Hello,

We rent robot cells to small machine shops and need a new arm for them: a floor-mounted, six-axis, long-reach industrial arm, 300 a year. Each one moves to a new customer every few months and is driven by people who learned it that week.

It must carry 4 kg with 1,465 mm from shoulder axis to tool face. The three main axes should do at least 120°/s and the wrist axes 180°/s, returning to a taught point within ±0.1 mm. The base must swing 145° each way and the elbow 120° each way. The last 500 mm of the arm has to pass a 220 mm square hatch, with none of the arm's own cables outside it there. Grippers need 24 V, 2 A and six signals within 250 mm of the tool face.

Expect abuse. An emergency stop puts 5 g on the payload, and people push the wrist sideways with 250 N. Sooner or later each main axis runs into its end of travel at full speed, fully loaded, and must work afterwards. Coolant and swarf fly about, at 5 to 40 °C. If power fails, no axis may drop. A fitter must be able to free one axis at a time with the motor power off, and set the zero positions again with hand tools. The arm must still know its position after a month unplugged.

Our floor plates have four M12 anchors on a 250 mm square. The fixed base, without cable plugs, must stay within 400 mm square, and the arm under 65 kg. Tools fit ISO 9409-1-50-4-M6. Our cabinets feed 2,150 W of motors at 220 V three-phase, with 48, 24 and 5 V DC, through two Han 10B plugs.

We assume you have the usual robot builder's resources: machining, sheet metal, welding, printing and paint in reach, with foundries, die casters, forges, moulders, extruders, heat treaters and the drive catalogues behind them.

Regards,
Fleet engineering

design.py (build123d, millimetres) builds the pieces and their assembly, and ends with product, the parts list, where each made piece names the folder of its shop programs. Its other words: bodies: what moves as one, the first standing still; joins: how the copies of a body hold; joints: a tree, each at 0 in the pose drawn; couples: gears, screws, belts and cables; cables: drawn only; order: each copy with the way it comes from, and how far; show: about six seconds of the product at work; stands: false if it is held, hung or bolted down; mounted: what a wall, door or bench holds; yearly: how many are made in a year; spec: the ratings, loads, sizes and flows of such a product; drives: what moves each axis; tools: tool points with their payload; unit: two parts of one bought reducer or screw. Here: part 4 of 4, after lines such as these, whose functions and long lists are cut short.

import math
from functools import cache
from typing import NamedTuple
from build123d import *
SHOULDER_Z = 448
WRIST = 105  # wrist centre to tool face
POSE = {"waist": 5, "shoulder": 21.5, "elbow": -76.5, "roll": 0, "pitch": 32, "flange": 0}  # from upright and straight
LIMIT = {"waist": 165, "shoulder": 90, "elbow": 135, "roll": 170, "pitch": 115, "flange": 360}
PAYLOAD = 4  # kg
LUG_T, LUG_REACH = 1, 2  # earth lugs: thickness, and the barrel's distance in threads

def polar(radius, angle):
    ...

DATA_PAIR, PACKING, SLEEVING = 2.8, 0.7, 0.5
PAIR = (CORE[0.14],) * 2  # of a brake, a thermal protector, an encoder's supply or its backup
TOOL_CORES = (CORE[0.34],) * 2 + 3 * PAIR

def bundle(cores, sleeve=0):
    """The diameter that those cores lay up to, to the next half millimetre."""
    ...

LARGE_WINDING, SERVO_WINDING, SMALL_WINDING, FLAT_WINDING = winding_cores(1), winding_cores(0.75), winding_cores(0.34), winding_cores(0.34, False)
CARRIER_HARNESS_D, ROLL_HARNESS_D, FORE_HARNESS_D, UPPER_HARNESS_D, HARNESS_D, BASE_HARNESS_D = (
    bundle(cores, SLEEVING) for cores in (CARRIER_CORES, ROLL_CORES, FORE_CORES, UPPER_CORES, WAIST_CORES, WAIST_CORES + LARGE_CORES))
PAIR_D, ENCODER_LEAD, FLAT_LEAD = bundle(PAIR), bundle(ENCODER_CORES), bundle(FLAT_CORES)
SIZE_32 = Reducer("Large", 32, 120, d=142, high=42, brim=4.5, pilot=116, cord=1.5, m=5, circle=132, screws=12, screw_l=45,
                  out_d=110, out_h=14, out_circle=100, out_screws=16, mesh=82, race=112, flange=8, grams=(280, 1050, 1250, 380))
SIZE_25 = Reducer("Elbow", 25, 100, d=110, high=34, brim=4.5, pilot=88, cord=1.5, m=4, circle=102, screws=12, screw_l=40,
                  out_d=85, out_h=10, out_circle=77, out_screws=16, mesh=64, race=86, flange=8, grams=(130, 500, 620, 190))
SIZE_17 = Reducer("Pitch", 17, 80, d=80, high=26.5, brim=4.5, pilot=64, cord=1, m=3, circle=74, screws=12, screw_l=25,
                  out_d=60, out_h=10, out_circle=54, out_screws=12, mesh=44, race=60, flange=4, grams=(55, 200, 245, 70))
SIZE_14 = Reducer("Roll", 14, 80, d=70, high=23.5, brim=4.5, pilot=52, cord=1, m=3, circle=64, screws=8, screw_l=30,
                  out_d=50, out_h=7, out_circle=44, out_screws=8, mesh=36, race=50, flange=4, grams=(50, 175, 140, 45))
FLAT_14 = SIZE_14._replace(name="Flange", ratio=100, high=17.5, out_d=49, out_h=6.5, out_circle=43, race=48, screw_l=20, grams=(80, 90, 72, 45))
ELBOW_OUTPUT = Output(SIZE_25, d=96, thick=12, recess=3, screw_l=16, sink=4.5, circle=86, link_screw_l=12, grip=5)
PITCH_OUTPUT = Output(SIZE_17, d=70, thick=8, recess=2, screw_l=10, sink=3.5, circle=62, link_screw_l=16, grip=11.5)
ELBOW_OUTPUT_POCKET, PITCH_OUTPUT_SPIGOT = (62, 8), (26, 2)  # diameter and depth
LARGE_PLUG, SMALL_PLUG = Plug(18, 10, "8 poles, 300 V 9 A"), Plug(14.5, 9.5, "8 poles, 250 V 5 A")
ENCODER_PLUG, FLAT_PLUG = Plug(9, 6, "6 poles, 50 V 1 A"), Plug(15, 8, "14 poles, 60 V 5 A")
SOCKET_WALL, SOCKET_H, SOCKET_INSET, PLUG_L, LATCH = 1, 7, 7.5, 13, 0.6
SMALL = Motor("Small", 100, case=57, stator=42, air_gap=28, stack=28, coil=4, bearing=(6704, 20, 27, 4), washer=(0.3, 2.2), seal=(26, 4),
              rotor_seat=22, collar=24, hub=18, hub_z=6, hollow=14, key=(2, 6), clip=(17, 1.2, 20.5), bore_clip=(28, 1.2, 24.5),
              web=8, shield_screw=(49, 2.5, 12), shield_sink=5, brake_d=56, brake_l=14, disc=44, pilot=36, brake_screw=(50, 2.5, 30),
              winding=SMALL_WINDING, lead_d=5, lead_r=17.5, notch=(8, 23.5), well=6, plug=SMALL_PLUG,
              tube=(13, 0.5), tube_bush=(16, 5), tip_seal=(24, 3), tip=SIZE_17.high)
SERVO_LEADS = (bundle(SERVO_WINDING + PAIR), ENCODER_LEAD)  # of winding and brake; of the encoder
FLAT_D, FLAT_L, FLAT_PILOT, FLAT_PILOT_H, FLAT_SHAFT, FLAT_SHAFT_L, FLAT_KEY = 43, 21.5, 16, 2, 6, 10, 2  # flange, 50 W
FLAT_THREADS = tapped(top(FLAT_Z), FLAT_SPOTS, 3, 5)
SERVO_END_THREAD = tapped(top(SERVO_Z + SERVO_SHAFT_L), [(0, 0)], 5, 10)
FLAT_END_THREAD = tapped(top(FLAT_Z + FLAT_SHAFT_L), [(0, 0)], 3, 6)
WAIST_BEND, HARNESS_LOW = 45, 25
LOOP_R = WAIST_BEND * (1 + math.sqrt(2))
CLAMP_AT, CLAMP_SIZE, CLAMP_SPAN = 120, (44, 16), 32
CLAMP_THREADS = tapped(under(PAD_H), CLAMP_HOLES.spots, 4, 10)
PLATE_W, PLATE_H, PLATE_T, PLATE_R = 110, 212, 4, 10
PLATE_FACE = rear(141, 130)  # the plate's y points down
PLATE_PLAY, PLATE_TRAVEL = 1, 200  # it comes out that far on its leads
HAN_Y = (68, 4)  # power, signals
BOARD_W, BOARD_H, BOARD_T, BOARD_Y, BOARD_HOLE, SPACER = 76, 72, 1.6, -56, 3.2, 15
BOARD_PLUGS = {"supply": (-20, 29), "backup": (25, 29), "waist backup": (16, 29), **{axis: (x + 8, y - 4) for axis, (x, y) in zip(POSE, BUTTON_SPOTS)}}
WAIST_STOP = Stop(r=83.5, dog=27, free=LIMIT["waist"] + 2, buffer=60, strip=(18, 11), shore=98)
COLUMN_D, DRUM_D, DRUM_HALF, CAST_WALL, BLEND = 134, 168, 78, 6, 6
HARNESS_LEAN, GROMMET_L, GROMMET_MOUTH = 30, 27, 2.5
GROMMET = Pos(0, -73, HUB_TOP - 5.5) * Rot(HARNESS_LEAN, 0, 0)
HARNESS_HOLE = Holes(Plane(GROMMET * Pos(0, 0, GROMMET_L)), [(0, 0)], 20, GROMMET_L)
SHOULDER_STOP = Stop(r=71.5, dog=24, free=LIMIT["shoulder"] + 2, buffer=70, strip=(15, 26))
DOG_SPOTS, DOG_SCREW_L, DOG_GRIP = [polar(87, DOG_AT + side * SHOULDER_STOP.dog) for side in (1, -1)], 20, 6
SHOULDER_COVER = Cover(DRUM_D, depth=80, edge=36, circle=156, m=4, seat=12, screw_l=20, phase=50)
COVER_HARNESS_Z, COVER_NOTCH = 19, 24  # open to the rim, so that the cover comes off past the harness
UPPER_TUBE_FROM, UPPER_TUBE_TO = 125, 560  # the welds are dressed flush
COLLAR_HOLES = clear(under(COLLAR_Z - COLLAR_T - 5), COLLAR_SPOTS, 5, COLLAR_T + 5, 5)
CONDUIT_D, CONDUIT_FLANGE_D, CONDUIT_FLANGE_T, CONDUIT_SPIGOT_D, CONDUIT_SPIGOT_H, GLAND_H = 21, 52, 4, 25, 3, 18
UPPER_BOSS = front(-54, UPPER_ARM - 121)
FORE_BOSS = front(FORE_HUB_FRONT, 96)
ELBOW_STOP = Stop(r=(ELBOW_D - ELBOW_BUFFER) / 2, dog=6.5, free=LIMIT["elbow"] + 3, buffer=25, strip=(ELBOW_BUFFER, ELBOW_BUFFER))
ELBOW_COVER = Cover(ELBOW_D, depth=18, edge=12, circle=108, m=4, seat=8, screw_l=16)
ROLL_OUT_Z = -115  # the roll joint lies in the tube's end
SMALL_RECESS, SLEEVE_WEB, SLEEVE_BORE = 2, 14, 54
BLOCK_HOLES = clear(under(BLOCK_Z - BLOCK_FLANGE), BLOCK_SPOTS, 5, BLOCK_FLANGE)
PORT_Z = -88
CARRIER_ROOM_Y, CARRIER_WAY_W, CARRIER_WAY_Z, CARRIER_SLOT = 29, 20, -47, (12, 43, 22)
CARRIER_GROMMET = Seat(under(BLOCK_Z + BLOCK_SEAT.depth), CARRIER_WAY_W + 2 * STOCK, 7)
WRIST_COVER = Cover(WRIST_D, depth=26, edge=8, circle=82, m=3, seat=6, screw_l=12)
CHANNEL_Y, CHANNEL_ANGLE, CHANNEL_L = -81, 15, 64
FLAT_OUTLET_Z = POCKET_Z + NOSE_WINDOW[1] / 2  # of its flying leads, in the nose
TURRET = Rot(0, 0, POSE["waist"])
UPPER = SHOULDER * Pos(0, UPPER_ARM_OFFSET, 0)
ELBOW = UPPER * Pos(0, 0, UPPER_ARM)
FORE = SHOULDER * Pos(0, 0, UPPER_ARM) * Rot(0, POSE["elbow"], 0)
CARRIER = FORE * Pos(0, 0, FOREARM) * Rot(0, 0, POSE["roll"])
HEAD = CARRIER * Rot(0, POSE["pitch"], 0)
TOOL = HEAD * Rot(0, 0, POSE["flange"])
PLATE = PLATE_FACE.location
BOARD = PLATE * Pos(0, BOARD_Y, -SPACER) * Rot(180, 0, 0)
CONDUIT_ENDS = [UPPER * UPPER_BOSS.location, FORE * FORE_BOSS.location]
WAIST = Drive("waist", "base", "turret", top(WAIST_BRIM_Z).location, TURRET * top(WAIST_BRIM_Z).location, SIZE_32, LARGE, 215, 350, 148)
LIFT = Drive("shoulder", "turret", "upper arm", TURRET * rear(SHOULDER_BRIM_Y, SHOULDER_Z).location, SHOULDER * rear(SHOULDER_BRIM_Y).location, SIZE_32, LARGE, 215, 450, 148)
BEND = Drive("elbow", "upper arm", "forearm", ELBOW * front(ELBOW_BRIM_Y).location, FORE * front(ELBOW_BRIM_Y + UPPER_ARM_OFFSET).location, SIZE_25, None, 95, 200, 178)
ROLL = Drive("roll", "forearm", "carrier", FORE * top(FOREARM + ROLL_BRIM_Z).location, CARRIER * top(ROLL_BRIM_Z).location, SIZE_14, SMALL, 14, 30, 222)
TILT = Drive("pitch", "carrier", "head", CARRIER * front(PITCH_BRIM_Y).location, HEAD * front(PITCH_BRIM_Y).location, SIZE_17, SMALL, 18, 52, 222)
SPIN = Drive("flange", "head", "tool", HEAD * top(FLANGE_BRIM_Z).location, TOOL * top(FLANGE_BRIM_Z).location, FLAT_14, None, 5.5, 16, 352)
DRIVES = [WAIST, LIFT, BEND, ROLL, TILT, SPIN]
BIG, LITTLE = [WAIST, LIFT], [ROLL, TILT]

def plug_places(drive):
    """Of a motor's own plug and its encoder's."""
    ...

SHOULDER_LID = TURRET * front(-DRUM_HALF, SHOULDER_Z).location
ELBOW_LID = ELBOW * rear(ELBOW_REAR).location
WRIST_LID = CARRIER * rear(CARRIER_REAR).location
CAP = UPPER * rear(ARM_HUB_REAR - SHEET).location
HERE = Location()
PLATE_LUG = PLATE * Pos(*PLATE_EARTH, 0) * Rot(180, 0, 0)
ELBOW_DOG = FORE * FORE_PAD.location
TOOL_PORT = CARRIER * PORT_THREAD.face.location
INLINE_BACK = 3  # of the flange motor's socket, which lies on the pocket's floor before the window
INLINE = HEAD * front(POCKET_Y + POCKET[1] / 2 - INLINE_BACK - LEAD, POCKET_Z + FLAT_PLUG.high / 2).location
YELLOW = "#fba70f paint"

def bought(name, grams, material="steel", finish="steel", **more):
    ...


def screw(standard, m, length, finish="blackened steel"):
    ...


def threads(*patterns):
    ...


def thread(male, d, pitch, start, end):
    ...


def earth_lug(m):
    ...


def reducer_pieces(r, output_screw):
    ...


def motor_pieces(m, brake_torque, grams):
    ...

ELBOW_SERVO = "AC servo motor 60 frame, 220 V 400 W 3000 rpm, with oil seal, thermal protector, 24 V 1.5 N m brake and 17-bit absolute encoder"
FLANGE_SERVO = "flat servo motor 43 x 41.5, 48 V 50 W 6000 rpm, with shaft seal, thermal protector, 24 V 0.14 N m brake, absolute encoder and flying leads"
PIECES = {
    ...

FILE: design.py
    **motor_pieces(SMALL, 0.4, (160, 42, 6, 200, 35, 0.3, 0.2, 0.9)),
    **reducer_pieces(SIZE_32, 20), **reducer_pieces(SIZE_25, ELBOW_OUTPUT.screw_l), **reducer_pieces(SIZE_17, PITCH_OUTPUT.screw_l), **reducer_pieces(SIZE_14, 20), **reducer_pieces(FLAT_14, 12),
    "Elbow link screw": screw("ISO4762", 4, ELBOW_OUTPUT.link_screw_l),
    "Pitch link screw": screw("ISO4762", 3, PITCH_OUTPUT.link_screw_l, YELLOW),
    "Elbow motor": bought(ELBOW_SERVO, 1350, finish="black paint"),
    "Elbow motor shaft": bought(ELBOW_SERVO, 350, threads=threads(SERVO_END_THREAD)),
    "Flange motor": bought(FLANGE_SERVO, 180, finish="black paint", threads=threads(FLAT_THREADS)),
    "Flange motor shaft": bought(FLANGE_SERVO, 55, threads=threads(FLAT_END_THREAD)),
    "Base socket": bought("Han 10B bulkhead socket with two levers and coding pins, male insert, 42 poles, 250 V 10 A", 230, "aluminium", "grey paint"),
    "Signal socket": bought("Han 10B bulkhead socket with two levers and coding pins, female insert, 42 poles, 250 V 10 A", 230, "aluminium", "grey paint"),
    **{name: bought(f"keyed latching plug, {plug.rating}", grams, "PA6", "white plastic") for name, plug, grams in [
        ("Large motor plug", LARGE_PLUG, 3), ("Small motor plug", SMALL_PLUG, 2), ("Encoder plug", ENCODER_PLUG, 1), ("Flange motor plug", FLAT_PLUG, 2)]},
    "Flange motor socket": bought(f"keyed in-line socket with adhesive foot, {FLAT_PLUG.rating}", 2, "PA6", "black plastic"),
    "Tool socket": bought("panel socket M20, 8 poles, 24 V 2 A", 28, "brass", "nickel", threads=[thread(True, 20, 1.5, 0, -7), thread(True, 20, 1, 4, 8)]),
    "Tool socket cap": bought("screw-on protective cap M20 x 1", 12, "brass", "nickel", threads=[thread(False, 20, 1, 4.5, 8)]),
    "Conduit gland": bought(f"conduit gland M20 for a 21 conduit, with strain relief clamp for a {FORE_HARNESS_D:g} cable", 12, "PA6", "#e6e4de plastic", threads=[thread(True, 20, 1.5, 0, -7)]),
    "Release button": bought("momentary push button M12 with guard collar and board pins, 24 V 2 A", 12, "brass", "black plastic", threads=[thread(True, 12, 0.75, 0, -12)]),
    "Button nut": bought("panel nut M12 x 0.75", 2, "brass", "nickel", threads=[thread(False, 12, 0.75, 2.5, 0)]),
    "Spacer": bought(f"hexagon spacer M3 x {SPACER}, male and female", 3, "brass", "brass", threads=[thread(True, 3, 0.5, 0, -PLATE_T), thread(False, 3, 0.5, SPACER, SPACER - 7)]),
    "Harness clamp": bought(f"cable clamp with snap lid for {BASE_HARNESS_D:g} mm, with M4 inserts", 30, "PA6", "black plastic", threads=threads(CLAMP_THREADS)),
    "Grommet": bought(f"slit sleeve grommet {HARNESS_HOLE.d} x {HARNESS_D:g} x {GROMMET_L}", 6, "rubber NBR", "black rubber"),
    "Cover grommet": bought(f"slit slide-in grommet for a {COVER_NOTCH} notch and a {HARNESS_D:g} cable", 4, "rubber NBR", "black rubber"),
    "Carrier grommet": bought(f"slit strain relief grommet {CARRIER_GROMMET.d:g} x {CARRIER_HARNESS_D:g}", 4, "rubber NBR", "black rubber"),
    "Waist seal": bought("V-ring seal V-220L", 28, "rubber NBR", "black rubber"),
    **{f"{name} buffer": bought(f"polyurethane buffer {' x '.join(map(str, (*stop.strip, stop.buffer)))}, {stop.shore} Shore A", grams, "rubber", "#d98a1c plastic")
       for name, stop, grams in [("Waist", WAIST_STOP, 14), ("Shoulder", SHOULDER_STOP, 32), ("Elbow", ELBOW_STOP, 7)]},
    "Plate earth lug": earth_lug(4),
    "Plate earth screw": screw("ISO4762", 4, 5, "zinc steel"),
    "Turntable dowel": {"bought": "ISO2338 6x12"},
    "Collar dowel": {"bought": "ISO2338 5x12"},
    "Earthing bolt": screw("ISO4017", 10, 20, YELLOW),
    "Earthing washer": {"bought": "ISO7089 M10", "finish": "zinc steel"},
    "Nose lid screw": screw("ISO7380", 3, 8, "stainless steel"),
    "Turntable screw": screw("ISO10642", 6, 20, YELLOW),
    "Collar screw": screw("ISO4762", 5, 20, YELLOW),
    "Carrier screw": screw("ISO4762", 5, 16, YELLOW),
    "Conduit screw": screw("ISO7380", 3, 10, "stainless steel"),
    **{name: screw("ISO7380", 4, 8, "zinc steel") for name in ("Floor screw", "Clamp screw", "Hub cap screw")},
    **{name: screw("ISO4762", m, length) for name, m, length in [
        ("Plate screw", 4, 12), ("Socket screw", 4, 8), ("Board screw", 3, 6), ("Rim screw", 6, 25), ("Shoulder dog screw", 8, DOG_SCREW_L), ("Elbow dog screw", 6, 25),
        ("Shoulder cover screw", 4, SHOULDER_COVER.screw_l), ("Elbow cover screw", 4, ELBOW_COVER.screw_l), ("Wrist cover screw", 3, WRIST_COVER.screw_l),
        ("Elbow motor screw", 5, 16), ("Elbow shaft screw", 5, 10), ("Flange motor screw", 3, 6), ("Flange shaft screw", 3, 8)]},
}


def copies(piece, count=1, batch=0):
    """The names of one batch of a piece's copies."""
    return [f"{piece}-{batch * count + k + 1}" for k in range(count)]


def batch_of(drive):
    return 1 if drive.name in ("shoulder", "pitch") else 0


def of_motor(drive, part, count=1):
    return copies(f"{drive.motor.name} {part}", count, batch_of(drive))


def of_reducer(drive, part, count=1):
    return copies(f"{drive.reducer.name} {part}", count, int(drive is LIFT))


def way(frame, x, y, z):
    return [round(v, 6) for v in (frame * Pos(x, y, z)).position - frame.position]


def put(names, frame, z, travel, x=0, y=0):
    return {"put": [names] if isinstance(names, str) else names, "from": way(frame, x, y, z), "travel": travel}


BODIES = {
    "base": [],
    "turret": ["Waist hub-1", "Waist dog-1", "Turntable dowel-1", "Turret-1", "Waist seal-1", "Grommet-1", "Shoulder cover-1", "Cover grommet-1", "Shoulder dog-1",
               *copies("Waist buffer", 2), *copies("Turntable screw", 6), *copies("Shoulder cover screw", 4), *copies("Shoulder dog screw", 2)],
    "upper arm": ["Upper hub-1", "Hub cap-1", "Upper tube-1", "Upper head-1", "Collar dowel-1", "Elbow housing-1", "Elbow cover-1", "Conduit flange-1", "Conduit gland-1",
                  *copies("Shoulder buffer", 2), *copies("Elbow buffer", 2), *copies("Hub cap screw", 4), *copies("Collar screw", 7), *copies("Elbow cover screw", 4), *copies("Conduit screw", 4)],
    "forearm": ["Forearm hub-1", "Elbow dog-1", "Forearm tube-1", "End ring-1", "Conduit flange-2", "Conduit gland-2", *copies("Elbow dog screw", 4), *copies("Conduit screw", 4, 1)],
    "carrier": ["Roll sleeve-1", "Tool socket-1", "Tool socket cap-1", "Wrist carrier-1", "Carrier grommet-1", "Wrist cover-1", *copies("Carrier screw", 4), *copies("Wrist cover screw", 4)],
    "head": ["Wrist head-1", "Flange motor socket-1", "Flange motor plug-1", "Nose lid-1", *copies("Nose lid screw", 2)],
    "tool": ["Tool flange-1"],
}
JOINS = [
    ["Upper tube-1", "Upper hub-1", "weld"], ["Upper tube-1", "Upper head-1", "weld"],  # TIG butt welds over the spigots
    ["Forearm tube-1", "Forearm hub-1", "weld"], ["Forearm tube-1", "End ring-1", "weld"],
    ["Collar dowel-1", "Upper head-1", "press"], ["Turntable dowel-1", "Waist hub-1", "press"],
    ["Grommet-1", "Turret-1", "press"], ["Carrier grommet-1", "Wrist carrier-1", "press"], ["Waist seal-1", "Turret-1", "press"], ["Waist wear ring-1", "Waist plate-1", "glue"],
    *[[buffer, seat, "glue"] for name, seat in (("Waist", "Waist hub-1"), ("Shoulder", "Upper hub-1"), ("Elbow", "Elbow housing-1")) for buffer in copies(f"{name} buffer", 2)],
    ["Flange motor plug-1", "Flange motor socket-1", "snap"], ["Flange motor socket-1", "Wrist head-1", "glue"],
]
OUTPUT_LINK = {"waist": "Waist hub-1", "shoulder": "Upper hub-1", "roll": "Roll sleeve-1", "pitch": "Pitch output flange-1"}
MOTOR_PAIRS = {}


def plug_in(drive):
    """Enters a motor's two plugs in bodies and joins, and gives the step that pushes them on."""
    k = DRIVES.index(drive)
    plugs = [f"Small motor plug-{batch_of(drive) + 1}" if drive in LITTLE else f"Large motor plug-{k + 1}", f"Encoder plug-{k + 1}"]
    BODIES[drive.on] += plugs
    JOINS.extend([plug, of_motor(drive, "encoder")[0] if drive.motor else "Elbow motor-1", "snap"] for plug in plugs)
    return put(plugs, drive.fixed, -1, 80)


def hollow_motor(drive, *last):
    """Enters a hollow motor in bodies and joins, and gives the steps that build it on the bench."""
    f, long = drive.fixed, -drive.motor.end + drive.reducer.high + 20
    (housing,) = of_reducer(drive, "motor housing")
    stator, rotor, shaft, shield, seal, washer, brake, disc, encoder, board, code_ring, tube, tip_seal = (of_motor(drive, part)[0] for part in (
        "stator", "rotor", "rotor shaft", "end shield", "shaft seal", "wave washer", "brake", "brake disc", "encoder", "encoder board", "encoder ring", "guard tube", "tip seal"))
    tube_bush, bush, lug, earth_screw, bore_clip = (of_motor(drive, part)[0] for part in ("tube bush", "lead bush", "earth lug", "earth screw", "bearing clip"))
    inner, outer, keys, clips = (of_motor(drive, part, 2) for part in ("bearing inner", "bearing outer", "key", "circlip"))
    shield_screws, brake_screws, link = of_motor(drive, "shield screw", 4), of_motor(drive, "brake screw", 3), OUTPUT_LINK[drive.name]
    BODIES[drive.on] += [housing, stator, shield, seal, washer, bore_clip, brake, encoder, board, tube, bush, lug, earth_screw, *outer, *shield_screws, *brake_screws]
    BODIES[f"{drive.name} rotor"] = [shaft, rotor, disc, code_ring, *clips, *inner, *keys]
    BODIES[drive.moves] += [tip_seal, tube_bush]
    JOINS.extend([[stator, housing, "press"], [rotor, shaft, "glue"], [code_ring, shaft, "glue"], [tube, encoder, "glue"], [seal, housing, "press"], [bore_clip, shield, "snap"],
                  [tube_bush, link, "press"], [bush, shield, "press"], [tip_seal, link, "press"], *[[clip, shaft, "snap"] for clip in clips], *[[bearing, shaft, "press"] for bearing in inner]])
    MOTOR_PAIRS[drive.name] = [stator, rotor]
    return [
        {"group": f"{drive.name} rotor", "steps": [{"put": [shaft]}, put([inner[0], outer[0]], f, 1, long)]},
        {"group": f"{drive.name} shield", "steps": [{"put": [shield]}, put([inner[1], outer[1]], f, 1, 30), put(bore_clip, f, 1, 30)]},
        {"group": f"{drive.name} motor", "steps": [
            {"put": [housing]}, put(washer, f, -1, long), put(f"@{drive.name} rotor", f, -1, long), put([stator, rotor], f, -1, long), put(f"@{drive.name} shield", f, -1, long),
            put(shield_screws, f, -1, 60), put(seal, f, 1, 60), put(bush, f, -1, 50), put(lug, f, -1, 50), put(earth_screw, f, -1, 50), put(keys, f, 0, 80, x=1),
            put([brake, disc], f, -1, 60), put(code_ring, f, -1, 30), put(clips[1], f, -1, 30), put([encoder, board], f, -1, 30), put(brake_screws, f, -1, 60), put(tube, f, 1, long), *last]},
    ]


def solid_motor(drive, screws, side):
    """The same for a servo motor on its adapter; its screws come from that side."""
    f, n = drive.fixed, drive.reducer.name
    BODIES[drive.on] += [f"{n} adapter-1", f"{n} motor-1", *copies(f"{n} motor screw", screws)]
    BODIES[f"{drive.name} rotor"] = [f"{n} motor shaft-1", f"{n} shaft screw-1"]
    MOTOR_PAIRS[drive.name] = [f"{n} motor-1", f"{n} motor shaft-1"]
    return [{"group": f"{drive.name} motor", "steps": [{"put": [f"{n} adapter-1"]}, put(MOTOR_PAIRS[drive.name], f, -1, 50), put(copies(f"{n} motor screw", screws), f, side, 160)]}]


def fit_drive(drive, bench, link, *dog):
    """Motor and reducer go into the fixed link from the output side; then the next link goes on."""
    f, r = drive.fixed, drive.reducer
    flexspline, outer, circular, wave, o_ring = (of_reducer(drive, part)[0] for part in ("flexspline", "roller ring", "circular spline", "wave generator", "O-ring"))
    clamp, output = of_reducer(drive, "clamp screw", r.screws), of_reducer(drive, "output screw", r.out_screws)
    BODIES[drive.on] += [flexspline, outer, o_ring, *clamp]
    BODIES[drive.moves] += [circular, *output]
    BODIES[f"{drive.name} rotor"].append(wave)
    keeper = of_motor(drive, "circlip", 2)[0] if drive.motor else f"{r.name} shaft screw-1"
    return [*bench, {"group": f"{drive.name} reducer", "steps": [{"put": [flexspline, outer, circular, wave]}, put(o_ring, f, -1, 20)]},
            put(f"@{drive.name} motor", f, 1, 260), put(f"@{drive.name} reducer", f, 1, 160), put(clamp, f, 1, 160), *dog,
            put(keeper, f, 1, 100), put(link, f, 1, 120), put(output, f, 1, 120)]


def on_flange(drive, link):
    """Enters a drive's output flange in the link's body, and gives the steps that screw the link to it."""
    screws = of_reducer(drive, "link screw", drive.reducer.out_screws)
    BODIES[drive.moves] += [*of_reducer(drive, "output flange"), *screws]
    return [link, put(screws, drive.fixed, 1, 60)]


def sealed(drive, *steps):
    """The link that a hollow drive turns, with the guard tube's bush and the lip seal that runs on the tip of the rotor shaft."""
    inserts = [put(of_motor(drive, part), drive.fixed, -1, 110) for part in ("tube bush", "tip seal")]
    return {"group": f"{drive.name} link", "steps": [{"put": [OUTPUT_LINK[drive.name]]}, *steps, *inserts]}


def close(cover, frame, screws):
    return [put(f"{cover}-1", frame, 1, 100), put(copies(screws, 4), frame, 1, 100)]


def beside_tube(screw_name, holes, link):
    """Screws that come in sideways toward a tube, and then go along it into its flange."""
    f = link * holes.face.location
    return [{"put": [f"{screw_name}-{k + 1}"], "path": [way(f, 0, 0, 24), way(f, 2 * x, 2 * y, 0)]} for k, (x, y) in enumerate(holes.spots)]


def conduit_end(k):
    f = CONDUIT_ENDS[k]
    return [put(f"Conduit flange-{k + 1}", f, 1, 30), put(copies("Conduit screw", 4, k), f, 1, 30), put(f"Conduit gland-{k + 1}", f, 1, 30)]


# A welded link is faced and painted before its seal goes in, a stator is shrunk in before the bearings, a rotor is bonded to its shaft before it enters the stator,
# and the harness is drawn through each joint as that joint is closed, its crimped contacts first and its plugs' housings snapped on after;
# none of these has a step of its own
ORDER = [
    sealed(LIFT, put("Upper tube-1", UPPER, 1, 30), put("Upper head-1", UPPER, 1, 30), put(copies("Shoulder buffer", 2), LIFT.fixed, -1, 50)),
    {"group": "forearm", "steps": [{"put": ["Forearm hub-1"]}, put("Forearm tube-1", FORE, 1, 30), put("End ring-1", FORE, 1, 30)]},
    sealed(WAIST), sealed(ROLL), sealed(TILT),
    {"group": "turret", "steps": [{"put": ["Turret-1"]}, put("Waist seal-1", HERE, -1, 20), put("Grommet-1", TURRET * GROMMET, 1, 30)]},
    {"group": "carrier", "steps": [{"put": ["Wrist carrier-1"]}, put("Carrier grommet-1", CARRIER, -1, 20)]},
    {"group": "flange plug", "steps": [{"put": ["Flange motor socket-1"]}, put("Flange motor plug-1", INLINE, 1, 20)]},

    {"group": "floor plate", "steps": [{"put": ["Floor plate-1"]}, put("Harness clamp-1", HERE, 1, 20), put(copies("Clamp screw", 2), HERE, -1, 20)]},
    {"group": "connector plate", "steps": [
        {"put": ["Connector plate-1"]}, put(["Base socket-1", "Signal socket-1"], PLATE, 1, 30), put(copies("Socket screw", 8), PLATE, 1, 40), put(copies("Release button", 6), PLATE, 1, 40),
        put(copies("Button nut", 6), PLATE, -1, 30), put("Plate earth lug-1", PLATE, -1, 30), put("Plate earth screw-1", PLATE, -1, 30),
        put(copies("Spacer", 4), PLATE, -1, 30), put("Service board-1", PLATE, -1, 20), put(copies("Board screw", 4), PLATE, -1, 20)]},
    {"put": ["Pedestal-1"]},
    put("@floor plate", HERE, -1, 60), put(copies("Floor screw", 4), HERE, -1, 20),
    put("Waist plate-1", HERE, 1, 120), put(copies("Rim screw", 12), HERE, 1, 50), put("Waist wear ring-1", HERE, 1, 20),
    {"group": "earthing bolt", "steps": [{"put": ["Earthing bolt-1"]}, put("Earthing washer-2", HERE, 1, 30), put("Earthing washer-1", HERE, 1, 30)]}, put("@earthing bolt", HERE, -1, 30),
    *fit_drive(WAIST, hollow_motor(WAIST, plug_in(WAIST)), "@waist link"),
    put("Waist dog-1", HERE, 1, 40), put(copies("Waist buffer", 2), HERE, 1, 20),
    put("Turntable dowel-1", HERE, 1, 20), put("@turret", HERE, 1, 30), put(copies("Turntable screw", 6), HERE, 1, 260),
    *fit_drive(LIFT, hollow_motor(LIFT), "@shoulder link", put("Shoulder dog-1", LIFT.fixed, 1, 70), put(copies("Shoulder dog screw", 2), LIFT.fixed, 1, 90)),
    put("Collar dowel-1", UPPER, 1, 20), put("Elbow housing-1", UPPER, 1, 20), *beside_tube("Collar screw", COLLAR_HOLES, UPPER),
    *[put(f"Elbow buffer-{k + 1}", ELBOW, -1, 30, x=side) for k, side in enumerate((-0.45, 0.45))],
    *fit_drive(BEND, solid_motor(BEND, 4, -1), "Elbow output flange-1"), *on_flange(BEND, put("@forearm", BEND.fixed, 1, 120)),
    {"put": ["Elbow dog-1"], "path": [way(FORE, 0, 0, 20), way(FORE, 0, 30, 0)]}, put(copies("Elbow dog screw", 4), ELBOW_DOG, 1, 40),
    *fit_drive(ROLL, hollow_motor(ROLL, plug_in(ROLL)), "@roll link"),
    put("Tool socket-1", TOOL_PORT, 1, 30), put("Tool socket cap-1", TOOL_PORT, 1, 20), put("@carrier", CARRIER, 1, 20), *beside_tube("Carrier screw", BLOCK_HOLES, CARRIER),
    *fit_drive(TILT, hollow_motor(TILT), "@pitch link"),
    *on_flange(TILT, {"put": ["Wrist head-1"], "path": [way(HEAD, 0, -PITCH_OUTPUT_SPIGOT[1] - 0.2, 0), way(HEAD, 0, 0, 110)]}),  # it comes down beside the spigot, and is pushed onto it
    *fit_drive(SPIN, solid_motor(SPIN, 3, 1), "Tool flange-1"),
    put("@flange plug", HEAD, 1, 60), put("Nose lid-1", HEAD, 1, 30), put(copies("Nose lid screw", 2), HEAD, 1, 30),
    plug_in(LIFT), plug_in(BEND), plug_in(TILT),
    *conduit_end(0), *conduit_end(1),
    *close("Wrist cover", WRIST_LID, "Wrist cover screw"), *close("Elbow cover", ELBOW_LID, "Elbow cover screw"),
    *close("Hub cap", CAP, "Hub cap screw"),
    {"group": "shoulder cover", "steps": [{"put": ["Shoulder cover-1"]}, put("Cover grommet-1", SHOULDER_LID, -1, 40)]},
    put("@shoulder cover", SHOULDER_LID, 1, 100), put(copies("Shoulder cover screw", 4), SHOULDER_LID, 1, 100),
    put("@connector plate", PLATE, 1, PLATE_TRAVEL), put(copies("Plate screw", 6), PLATE, 1, 40),
]


def hinges(drive):
    """The axis itself, and the hinge of its rotor."""
    axis = way(drive.fixed, 0, 0, -1 if drive.name in ("elbow", "pitch") else 1)
    place = {"type": "hinge", "on": drive.on, "at": drive.fixed.position, "axis": axis}
    return [{"name": drive.name, "moves": drive.moves, **place, "range": [end * LIMIT[drive.name] - POSE[drive.name] for end in (-1, 1)]},
            {"name": f"{drive.name} rotor", "moves": f"{drive.name} rotor", **place}]


# ---------------------------------------------------------------- cables
UP, DOWN, FORTH, BACK = (0, 0, 1), (0, 0, -1), (0, -1, 0), (0, 1, 0)
WIRE_COLOURS = ("orange plastic", "black rubber", "blue plastic")  # winding, brake, encoder
EARTH_COLOUR, BOARD_COLOUR = "#9bc832 plastic", "red plastic"
INSERT_Y = PLATE_FACE.origin.Y - 4  # the back of both base sockets
POWER_Z, SIGNAL_Z = (PLATE_FACE.origin.Z - y for y in HAN_Y)
SLACK_AT, SLACK_LOW, SLACK_R = 22, 45, 54  # the service loop of the connector plate: a U that stands along the pedestal's wall
SHOULDER_FORK, UPPER_FORK_Z, FORE_FORK_Z = (0, -DRUM_HALF - COVER_HARNESS_Z, 376), 500, 160  # where leads leave the harness
SLEEVE_FORK_Z, CARRIER_FORK_Z = ROLL_OUT_Z + SLEEVE_WEB, CARRIER_GROMMET.face.origin.Z + CARRIER_GROMMET.depth
EXIT_BEND, UPPER_BEND, FLAT_BEND = 43, 38, 17
COIL_R, COIL_LOW, COIL_HIGH, COIL_TURNS = 26.5, 228, 338, 3  # in the forearm
CONDUIT_Z = UPPER_BOSS.origin.Z
CONDUIT_BOW = ((-55, -280, 625), (-0.65, -0.25, 0.7))  # where it hangs in front of the forearm
FAN_D = 2.8  # the flange motor's cores spread to a band that thick in the nose


def run(body, frame, *points):
    """Points of a cable on one link, each a place and a heading in that frame."""
    return [[body, (frame * Pos(*place)).position, way(frame, *Vector(heading).normalized())] for place, heading in points]


def cable(d, *runs, finish="black rubber"):
    return {"d": d, "finish": finish, "through": [point for points in runs for point in points]}


def backward(points):
    """The same way, gone from its other end."""
    return [[*where, [-part for part in heading]] for *where, heading in points[::-1]]


def round_z(radius, angle, z, turn, rise=0):
    """A point that heads round the z axis, anticlockwise if turn is positive."""
    return (*polar(radius, angle), z), (*polar(turn, angle + 90), rise)


def coil(radius, start, end, low, high):
    """Points of a coil about z, between two angles."""
    count = math.ceil(abs(end - start) / 60)
    return [round_z(radius, start + (end - start) * k / count, low + (high - low) * k / count, radius * math.radians(end - start), high - low) for k in range(count + 1)]


def by_clamp(reach):
    """A point on the line through the floor clamp, that far toward the connector plate."""
    (x, y, z), (u, v, w) = round_z(LOOP_R, CLAMP_AT, HARNESS_LOW, -1)
    return (x + reach * u, y + reach * v, z), (u, v, w)


BASE_FORK, PLATE_FORK = by_clamp(-CLAMP_SIZE[1]), round_z(LOOP_R, SLACK_AT + 4, SLACK_LOW + 2 * SLACK_R, 1)
BOARD_FORK = ((50, 97, PLATE_FORK[0][2]), (1, -0.2, 0))


def from_plug(body, place, x=0):
    """The first point of a lead that leaves a plug's back."""
    return run(body, place, ((x, 0, PLUG_L), UP))


def motor_leads(drive, *onward):
    """A hollow motor's leads: of winding, brake and earth to its socket, and of winding, brake and encoder on from its plugs."""
    m, (power, sensor) = drive.motor, plug_places(drive)
    (winding, brake, _), (x, y), floor, core = m.leads, m.earth_barrel, m.end + SOCKET_WALL, m.winding[0]
    lane, bend = m.notch[1] + (1.6 if m.well else winding / 2 + 1.5), 3.8
    across = [(m.lead_r, m.well_z, DOWN), (m.lead_r + bend, m.well_z - bend, BACK), (lane, m.well_z - 2 * bend, DOWN)] if m.well else []
    route = [(m.lead_r, m.stack_z - m.stack - m.coil, DOWN), *across, (lane, floor, DOWN)]
    strands = [(core, k * (winding - core) / 2) for k in (-1, 0, 1)] if m.well else [(winding, 0)]  # the three phases cross a well side by side
    inside = [*[(d, WIRE_COLOURS[0], [((side, r, z), heading) for r, z, heading in route]) for d, side in strands],
              (brake, WIRE_COLOURS[1], [((-x, m.brake_d / 2 - 1.2, m.brake_z - m.brake_l / 2), DOWN), ((-x, m.brake_d / 2 - 3, floor), DOWN)]),
              (core, EARTH_COLOUR, [((x, y, m.well_z - LUG_T - m.earth_screw[0]), DOWN), ((x, m.brake_d / 2 - 3, floor), DOWN)])]
    starts = [from_plug(drive.on, power, brake / 2), from_plug(drive.on, power, -winding / 2), from_plug(drive.on, sensor)]
    return [*[cable(d, run(drive.on, drive.fixed, *points), finish=colour) for d, colour, points in inside],
            *[cable(d, start, rest, finish=colour) for d, start, rest, colour in zip(m.leads, starts, onward, WIRE_COLOURS)]]


def board_lead(plug, d, *onward):
    x, y = BOARD_PLUGS[plug]
    return cable(d, run("base", BOARD, ((x, y, BOARD_T), UP), ((x, y, BOARD_T + 10), UP), ((x, y - 14, BOARD_T + 24), FORTH)), run("base", HERE, *onward), finish=BOARD_COLOUR)


def to_base_fork(*bows):
    """From under the waist motor, over the floor loop and round into the harness before its clamp."""
    return run("base", HERE, *bows, ((-80, 58, 36), (-0.2, 1, -0.4)), BASE_FORK)


def floor_loop():
    """From the waist's guard tube down to the floor, and two thirds round it."""
    centre, turns = LOOP_R - WAIST_BEND, [round_z(WAIST_BEND, angle, HARNESS_LOW, -1) for angle in (135, 70)]
    return run("base", HERE, ((0, 0, HARNESS_LOW + WAIST_BEND), DOWN), *[((centre + x, y, z), heading) for (x, y, z), heading in turns],
               *coil(LOOP_R, 0, CLAMP_AT + 60 - 360, HARNESS_LOW, HARNESS_LOW), BASE_FORK)


def out_of_turntable():
    """In an S from the guard tube into the grommet, and upright again into the shoulder cover."""
    (_, y, z), (out, up) = (GROMMET * Pos(0, 0, GROMMET_MOUTH)).position, polar(EXIT_BEND, HARNESS_LEAN)
    swing = math.acos((EXIT_BEND + out + y) / EXIT_BEND / 2)
    rise_z, (_, cover_y, _) = z + up - 2 * EXIT_BEND * math.sin(swing), SHOULDER_FORK
    straight = (y - cover_y - EXIT_BEND + out) / math.sin(math.radians(HARNESS_LEAN))
    return [*run("turret", TURRET, ((0, 0, rise_z), UP), ((0, EXIT_BEND * (math.cos(swing) - 1), rise_z + EXIT_BEND * math.sin(swing)), (0, -math.sin(swing), math.cos(swing)))),
            *run("turret", TURRET * GROMMET, ((0, 0, GROMMET_MOUTH), UP), ((0, 0, GROMMET_MOUTH + straight), UP)),
            *run("turret", TURRET, ((0, cover_y, z + straight * math.cos(math.radians(HARNESS_LEAN)) + up), UP), (SHOULDER_FORK, UP))]


def across_elbow(depth):
    """From that depth in one gland to the same in the other."""
    mouth = (0, 0, CONDUIT_FLANGE_T + GLAND_H)
    return [*run("upper arm", CONDUIT_ENDS[0], ((0, 0, depth), UP), (mouth, UP)), *run("upper arm", UPPER, CONDUIT_BOW), *run("forearm", CONDUIT_ENDS[1], (mouth, DOWN), ((0, 0, depth), DOWN))]


def forearm_coil(start, to_axis=False):
    """From the fork up the forearm in a coil, which takes up the roll and lets the roll motor out of the tube, to be plugged."""
    lead_in = [((0, 0, FORE_FORK_Z), UP), ((-0.5, -11, COIL_LOW - 45.5), (0, -1, 0.8)), ((15, -22, COIL_LOW - 15), (0.9, 0.45, 1))]
    lead_out = [((x, -y, COIL_LOW + COIL_HIGH - z), (-u, v, w)) for (x, y, z), (u, v, w) in lead_in[::-1]]
    return run("forearm", FORE * Rot(0, 0, start), *lead_in, *coil(COIL_R, 0, 360 * COIL_TURNS, COIL_LOW, COIL_HIGH), *lead_out * to_axis)


def under_pitch_motor(x, z):
    """From the carrier's grommet along its slot."""
    return [((x / 2, 0, CARRIER_FORK_Z), UP), ((x, z - CARRIER_FORK_Z, z), BACK), ((x, CARRIER_ROOM_Y, z), BACK)]


def to_pitch_plug(x, z, *bows):
    """From a plug of the pitch motor, round under the wrist cover and back to the grommet."""
    return run("carrier", CARRIER, *bows, *backward(under_pitch_motor(x, z)))


def flange_lead():
    """Once round the pitch motor, back through its guard tube, up the head's bore and round to the plug; and the motor's own, to the socket."""
    bore, bore_y = HEAD * Rot(0, CHANNEL_ANGLE, 0), CHANNEL_Y - 1
    turn = [((-18, 47, -26), (-1, 0.1, 0.6)), ((-34.5, 45, 6), (0.2, -0.1, 1)), ((0, 41, 36), (1, -0.05, 0)), ((35.5, 39, 6.5), (0.2, 0, -1)), ((24.5, 42, -22), (-0.9, 0.7, -1)),
            ((10.5, 62, -31), (-0.1, 1, 0)), ((4.5, 78.5, -15), (-0.3, 0, 1)), ((-0.5, 60, 2), FORTH)]
    pocket = run("head", bore, ((0, CHANNEL_Y - 0.5, CHANNEL_L - 2), UP))
    return [cable(FLAT_LEAD, run("carrier", CARRIER, *under_pitch_motor(-2.7, -32.2), *turn), run("head", bore, ((0, bore_y + FLAT_BEND, -2.5), FORTH), ((0, bore_y, FLAT_BEND - 2.5), UP)), pocket),
            cable(FAN_D, pocket, run("head", HEAD, ((17, -80, 71), (-0.2, 0.1, 1)), ((7, -78.5, 79), (-1, 0, 0)), ((-2, -75.5, 70.5), (0, 0.45, -1))), run("head", INLINE, ((0, 0, PLUG_L), DOWN))),
            cable(FLAT_LEAD, run("head", HEAD, ((0, -FLAT_D / 2 - 1.5, FLAT_OUTLET_Z), FORTH)), run("head", INLINE, ((0, 0, -INLINE_BACK), UP)))]


# Supply, all from the controller's cabinet through the two base sockets; its servo drivers and safety relays stand there.
# The power socket has pins and the signal socket has sleeves, and they are coded, so that neither takes the other's plug.
#   Motor rail: 220 V three-phase from six drivers, power socket, 10 A a contact. Peak: waist and shoulder 9 A (1.0 mm2 cores),
#     elbow 7 A (0.75), roll and pitch 3 A (0.34); the flange motor has a 48 V driver, 4.5 A (0.34). Each motor has three twisted cores, a pair for its
#     winding's thermal protector and, on 220 V, an earth core; each driver has its own breaker and current limit.
#   Brake rail: 24 V 3 A, power socket, through the service board: 1.9 A for six brakes (waist and shoulder 0.5, elbow 0.3, the wrist's 0.2 each).
#     The cabinet's brake relay feeds all six, each through its own diode. While a release button is held, it feeds its own axis alone from a steady, fused 24 V.
#     A 33 V suppressor across each coil forces its current down, so that the springs close the brake at once.
#   Encoder rail: 5 V 1 A and a screened serial pair from each driver's feedback input, signal socket.
#   Backup rail: the board's 3.6 V lithium cell keeps the turns counts; one plug feeds the waist's encoder, and one those of the other five axes.
#   Tool rail: 24 V 2 A and six signals, signal socket to tool socket.
#   Stop: the pendant's and the cabinet's buttons, on two channels, drop the brake relay, so the springs close the brakes, and then cut the drivers' torque.
#   Earth: from the power socket to the connector plate's own screw, to the harness's braid, and to each 220 V motor's case, which earths its link.
# All cores lie in one harness, loose in its braid, so that each bends and twists by itself. It is drawn as one round cable
# Nothing grips it in a guard tube, where it has 3 of play or more. The waist twists it from the floor clamp to the turntable's grommet (0.9 m), the shoulder from the cover's
# grommet to the upper arm's gland (0.8 m), the roll from the forearm's gland to the carrier's grommet (0.95 m), and the pitch from there to the flange motor's plug (0.55 m).
CABLES = [
    # connector plate: sockets and board
    cable(bundle(2 * LARGE_WINDING + SERVO_WINDING + 2 * SMALL_WINDING + FLAT_WINDING),
          run("base", HERE, PLATE_FORK, ((66, 72, 133), (-0.7, 0.1, -0.7)), ((22, 86, 80), (-0.6, 0.45, -0.6)), ((0, INSERT_Y, POWER_Z), BACK)), finish=WIRE_COLOURS[0]),
    cable(bundle(len(DRIVES) * (DATA_PAIR, *PAIR) + TOOL_CORES), run("base", HERE, PLATE_FORK, ((50, 88, 142), (-0.9, 0.4, -0.3)), ((12, INSERT_Y, SIGNAL_Z), BACK)), finish=WIRE_COLOURS[2]),
    cable(3, run("base", PLATE_LUG, ((4 * LUG_REACH, 0, LUG_T + 4), UP), ((4 * LUG_REACH, -12, 17), FORTH), ((4 * LUG_REACH, -24, 4), DOWN)), finish=EARTH_COLOUR),
    board_lead("supply", 4, ((-34, 94, 140), DOWN), ((-38, 104, 84), (0, 0.3, -1)), ((-28, INSERT_Y, POWER_Z + 8), BACK)),
    *[board_lead(plug, PAIR_D, BOARD_FORK) for plug in ("backup", "waist backup", *POSE)],
    cable(bundle((len(DRIVES) + 2) * PAIR), run("base", HERE, BOARD_FORK, *backward([PLATE_FORK])), finish=BOARD_COLOUR),
    # from the clamp through the service loop; the waist's own leads and its backup pair join before the clamp
    cable(BASE_HARNESS_D, run("base", HERE, BASE_FORK, by_clamp(CLAMP_SIZE[1] / 2), round_z(LOOP_R, 65, SLACK_LOW - 10, -1, 0.17), round_z(LOOP_R, SLACK_AT, SLACK_LOW, -1),
                              round_z(LOOP_R, SLACK_AT - math.degrees(SLACK_R / LOOP_R), SLACK_LOW + SLACK_R, 0, 1), round_z(LOOP_R, SLACK_AT, SLACK_LOW + 2 * SLACK_R, 1), PLATE_FORK)),
    *motor_leads(WAIST, to_base_fork(((-20, 38, 47), (-1, -0.2, 0)), ((-58, 34, 45), (-1, 0.2, -0.1))), to_base_fork(((-20, 42, 50), (-1, 0, 0)), ((-58, 39, 47), (-1, 0.2, -0.1))),
                 to_base_fork(((-48, -7, 47), (-0.7, 0.7, 0)))),
    cable(PAIR_D, from_plug("base", plug_places(WAIST)[1], 2.5), to_base_fork(((-46, -3, 52), (-0.6, 0.8, 0))), finish=BOARD_COLOUR),
    # round the floor, through the waist, out of the turntable and into the shoulder cover
    cable(HARNESS_D, backward(floor_loop()), out_of_turntable()),
    *motor_leads(LIFT, *[run("turret", TURRET, *bow, (SHOULDER_FORK, DOWN)) for bow in ([], [], [((-28, -88, 446), DOWN)])]),
    # from the cover's grommet, which grips it, through the shoulder and up the upper arm
    cable(UPPER_HARNESS_D, run("turret", TURRET, *[((0, SHOULDER_FORK[1], SHOULDER_Z - below), UP) for below in (DRUM_D / 2 + 1, UPPER_BEND)], ((0, SHOULDER_FORK[1] + UPPER_BEND, SHOULDER_Z), BACK)),
          run("upper arm", UPPER, ((0, -18, 0), BACK), ((0, UPPER_BEND - 18, UPPER_BEND), UP), ((0, UPPER_BEND - 18, UPPER_TUBE_FROM), UP), ((0, 0, UPPER_FORK_Z), UP))),
    *[cable(d, from_plug("upper arm", place), run("upper arm", ELBOW, ((x, 63, -17), DOWN), ((x, 43, -37), FORTH), ((x, 18, -61), DOWN)),
            run("upper arm", UPPER, ((x, 14, CONDUIT_Z), DOWN), ((x / 3, 2, UPPER_FORK_Z), DOWN)), finish=colour)
      for d, place, x, colour in zip(SERVO_LEADS, plug_places(BEND), (-6, 13), WIRE_COLOURS[::2])],
    # across the elbow, in its conduit, and along the forearm
    cable(FORE_HARNESS_D, run("upper arm", UPPER, ((0, 0, UPPER_FORK_Z), UP), ((0, 0, CONDUIT_Z - 36), UP), ((0, -36, CONDUIT_Z), FORTH)), across_elbow(0),
          run("forearm", FORE, ((0, -32, FORE_BOSS.origin.Z), BACK), ((0, 2, FORE_BOSS.origin.Z + 34), UP), ((0, 0, FORE_FORK_Z), UP))),
    cable(CONDUIT_D, across_elbow(CONDUIT_FLANGE_T + 6)),
    *motor_leads(ROLL, *[backward(forearm_coil(start)) for start in (20, -15, 110)]),
    # through the roll joint: tool socket, pitch motor, and through the pitch joint to the flange motor
    cable(ROLL_HARNESS_D, forearm_coil(225, to_axis=True), run("carrier", CARRIER, ((0, 0, SLEEVE_FORK_Z), UP))),
    cable(bundle(TOOL_CORES), run("carrier", CARRIER, ((0, -2, SLEEVE_FORK_Z), UP), ((0, -15, PORT_Z), FORTH), ((0, -25, PORT_Z), FORTH)), finish="grey plastic"),
    cable(CARRIER_HARNESS_D, run("carrier", CARRIER, ((0, 0, SLEEVE_FORK_Z), UP), ((0, 0, CARRIER_FORK_Z), UP))),
    *motor_leads(TILT, to_pitch_plug(3, -37.5, ((-7, 77, 8), (-0.3, 0, -1)), ((-5, 77, -14), (0.2, 0, -1)), ((6, 61.5, -30), (0.25, -1, -0.25))),
                 to_pitch_plug(-0.5, -38, ((-2.5, 73.5, 10.5), (-0.4, 0, -1)), ((-3.5, 69.5, -18.5), (0.2, 0, -1)), ((-3, 63, -26.5), (0.05, -1, -0.35))),
                 to_pitch_plug(3, -32.5, ((-12.5, 77, -22.5), (0.5, 0.05, -1)), ((-1.5, 64, -33.5), (0.25, -1, 0.1)))),
    *flange_lead(),
]


product = {
    "name": "Six-axis long-reach industrial arm",
    "yearly": 300,
    "pieces": PIECES,
    "bodies": BODIES,
    "joins": JOINS,
    "joints": [joint for drive in DRIVES for joint in hinges(drive)],
    # With the flexspline held, the circular spline turns once in ratio + 1 turns of the wave generator.
    "couples": [{"follows": f"{d.name} rotor", "drive": d.name, "ratio": d.reducer.ratio + 1, "unit": True,
                 "between": of_reducer(d, "wave generator") + of_reducer(d, "circular spline")} for d in DRIVES],
    "drives": [{"joint": d.name, "by": MOTOR_PAIRS[d.name], "rated": d.rated, "peak": d.peak, "speed": d.speed, "brake": True} for d in DRIVES],
    "tools": [{"on": "Tool flange-1", "at": (TOOL * Pos(0, 0, WRIST)).position, "payload_kg": PAYLOAD}],
    "cables": CABLES,
    "order": ORDER,
    "stands": False,
    "mounted": ["Pedestal-1"],
    "show": [
        {"move": {"waist": -40, "shoulder": -55, "elbow": -10, "pitch": -92}, "seconds": 1.3},
        {"move": {"shoulder": -30, "elbow": 0, "flange": 90}, "seconds": 0.7},
        {"move": {"waist": 130, "roll": 90, "pitch": -60, "flange": 0}, "seconds": 1.5},
        {"move": {"shoulder": -65, "elbow": 25, "roll": 0, "pitch": 20, "flange": -180}, "seconds": 1.1},
        {"move": {"waist": 0, "shoulder": 0, "elbow": 0, "pitch": 0, "flange": 0}, "seconds": 1.4},
    ],
    "spec": {
        "grams": 58000,
        "volts": 220,
        "watts": 2150,
        # The payload at 5 g in an emergency stop, a hand's push on the wrist, and each drive's peak torque
        "loads": [{"on": "Tool flange-1", "newtons": 5 * 9.81 * PAYLOAD, "way": [0, 0, -1]}, {"on": "Wrist carrier-1", "newtons": 250, "way": [0, 1, 0]},
                  *[{"joint": d.name, "newton_metres": d.peak} for d in DRIVES]],
        "mates": [["Tool flange-1", "PCD 50"], ["Pedestal-1", "holes 250"]],
    },
}
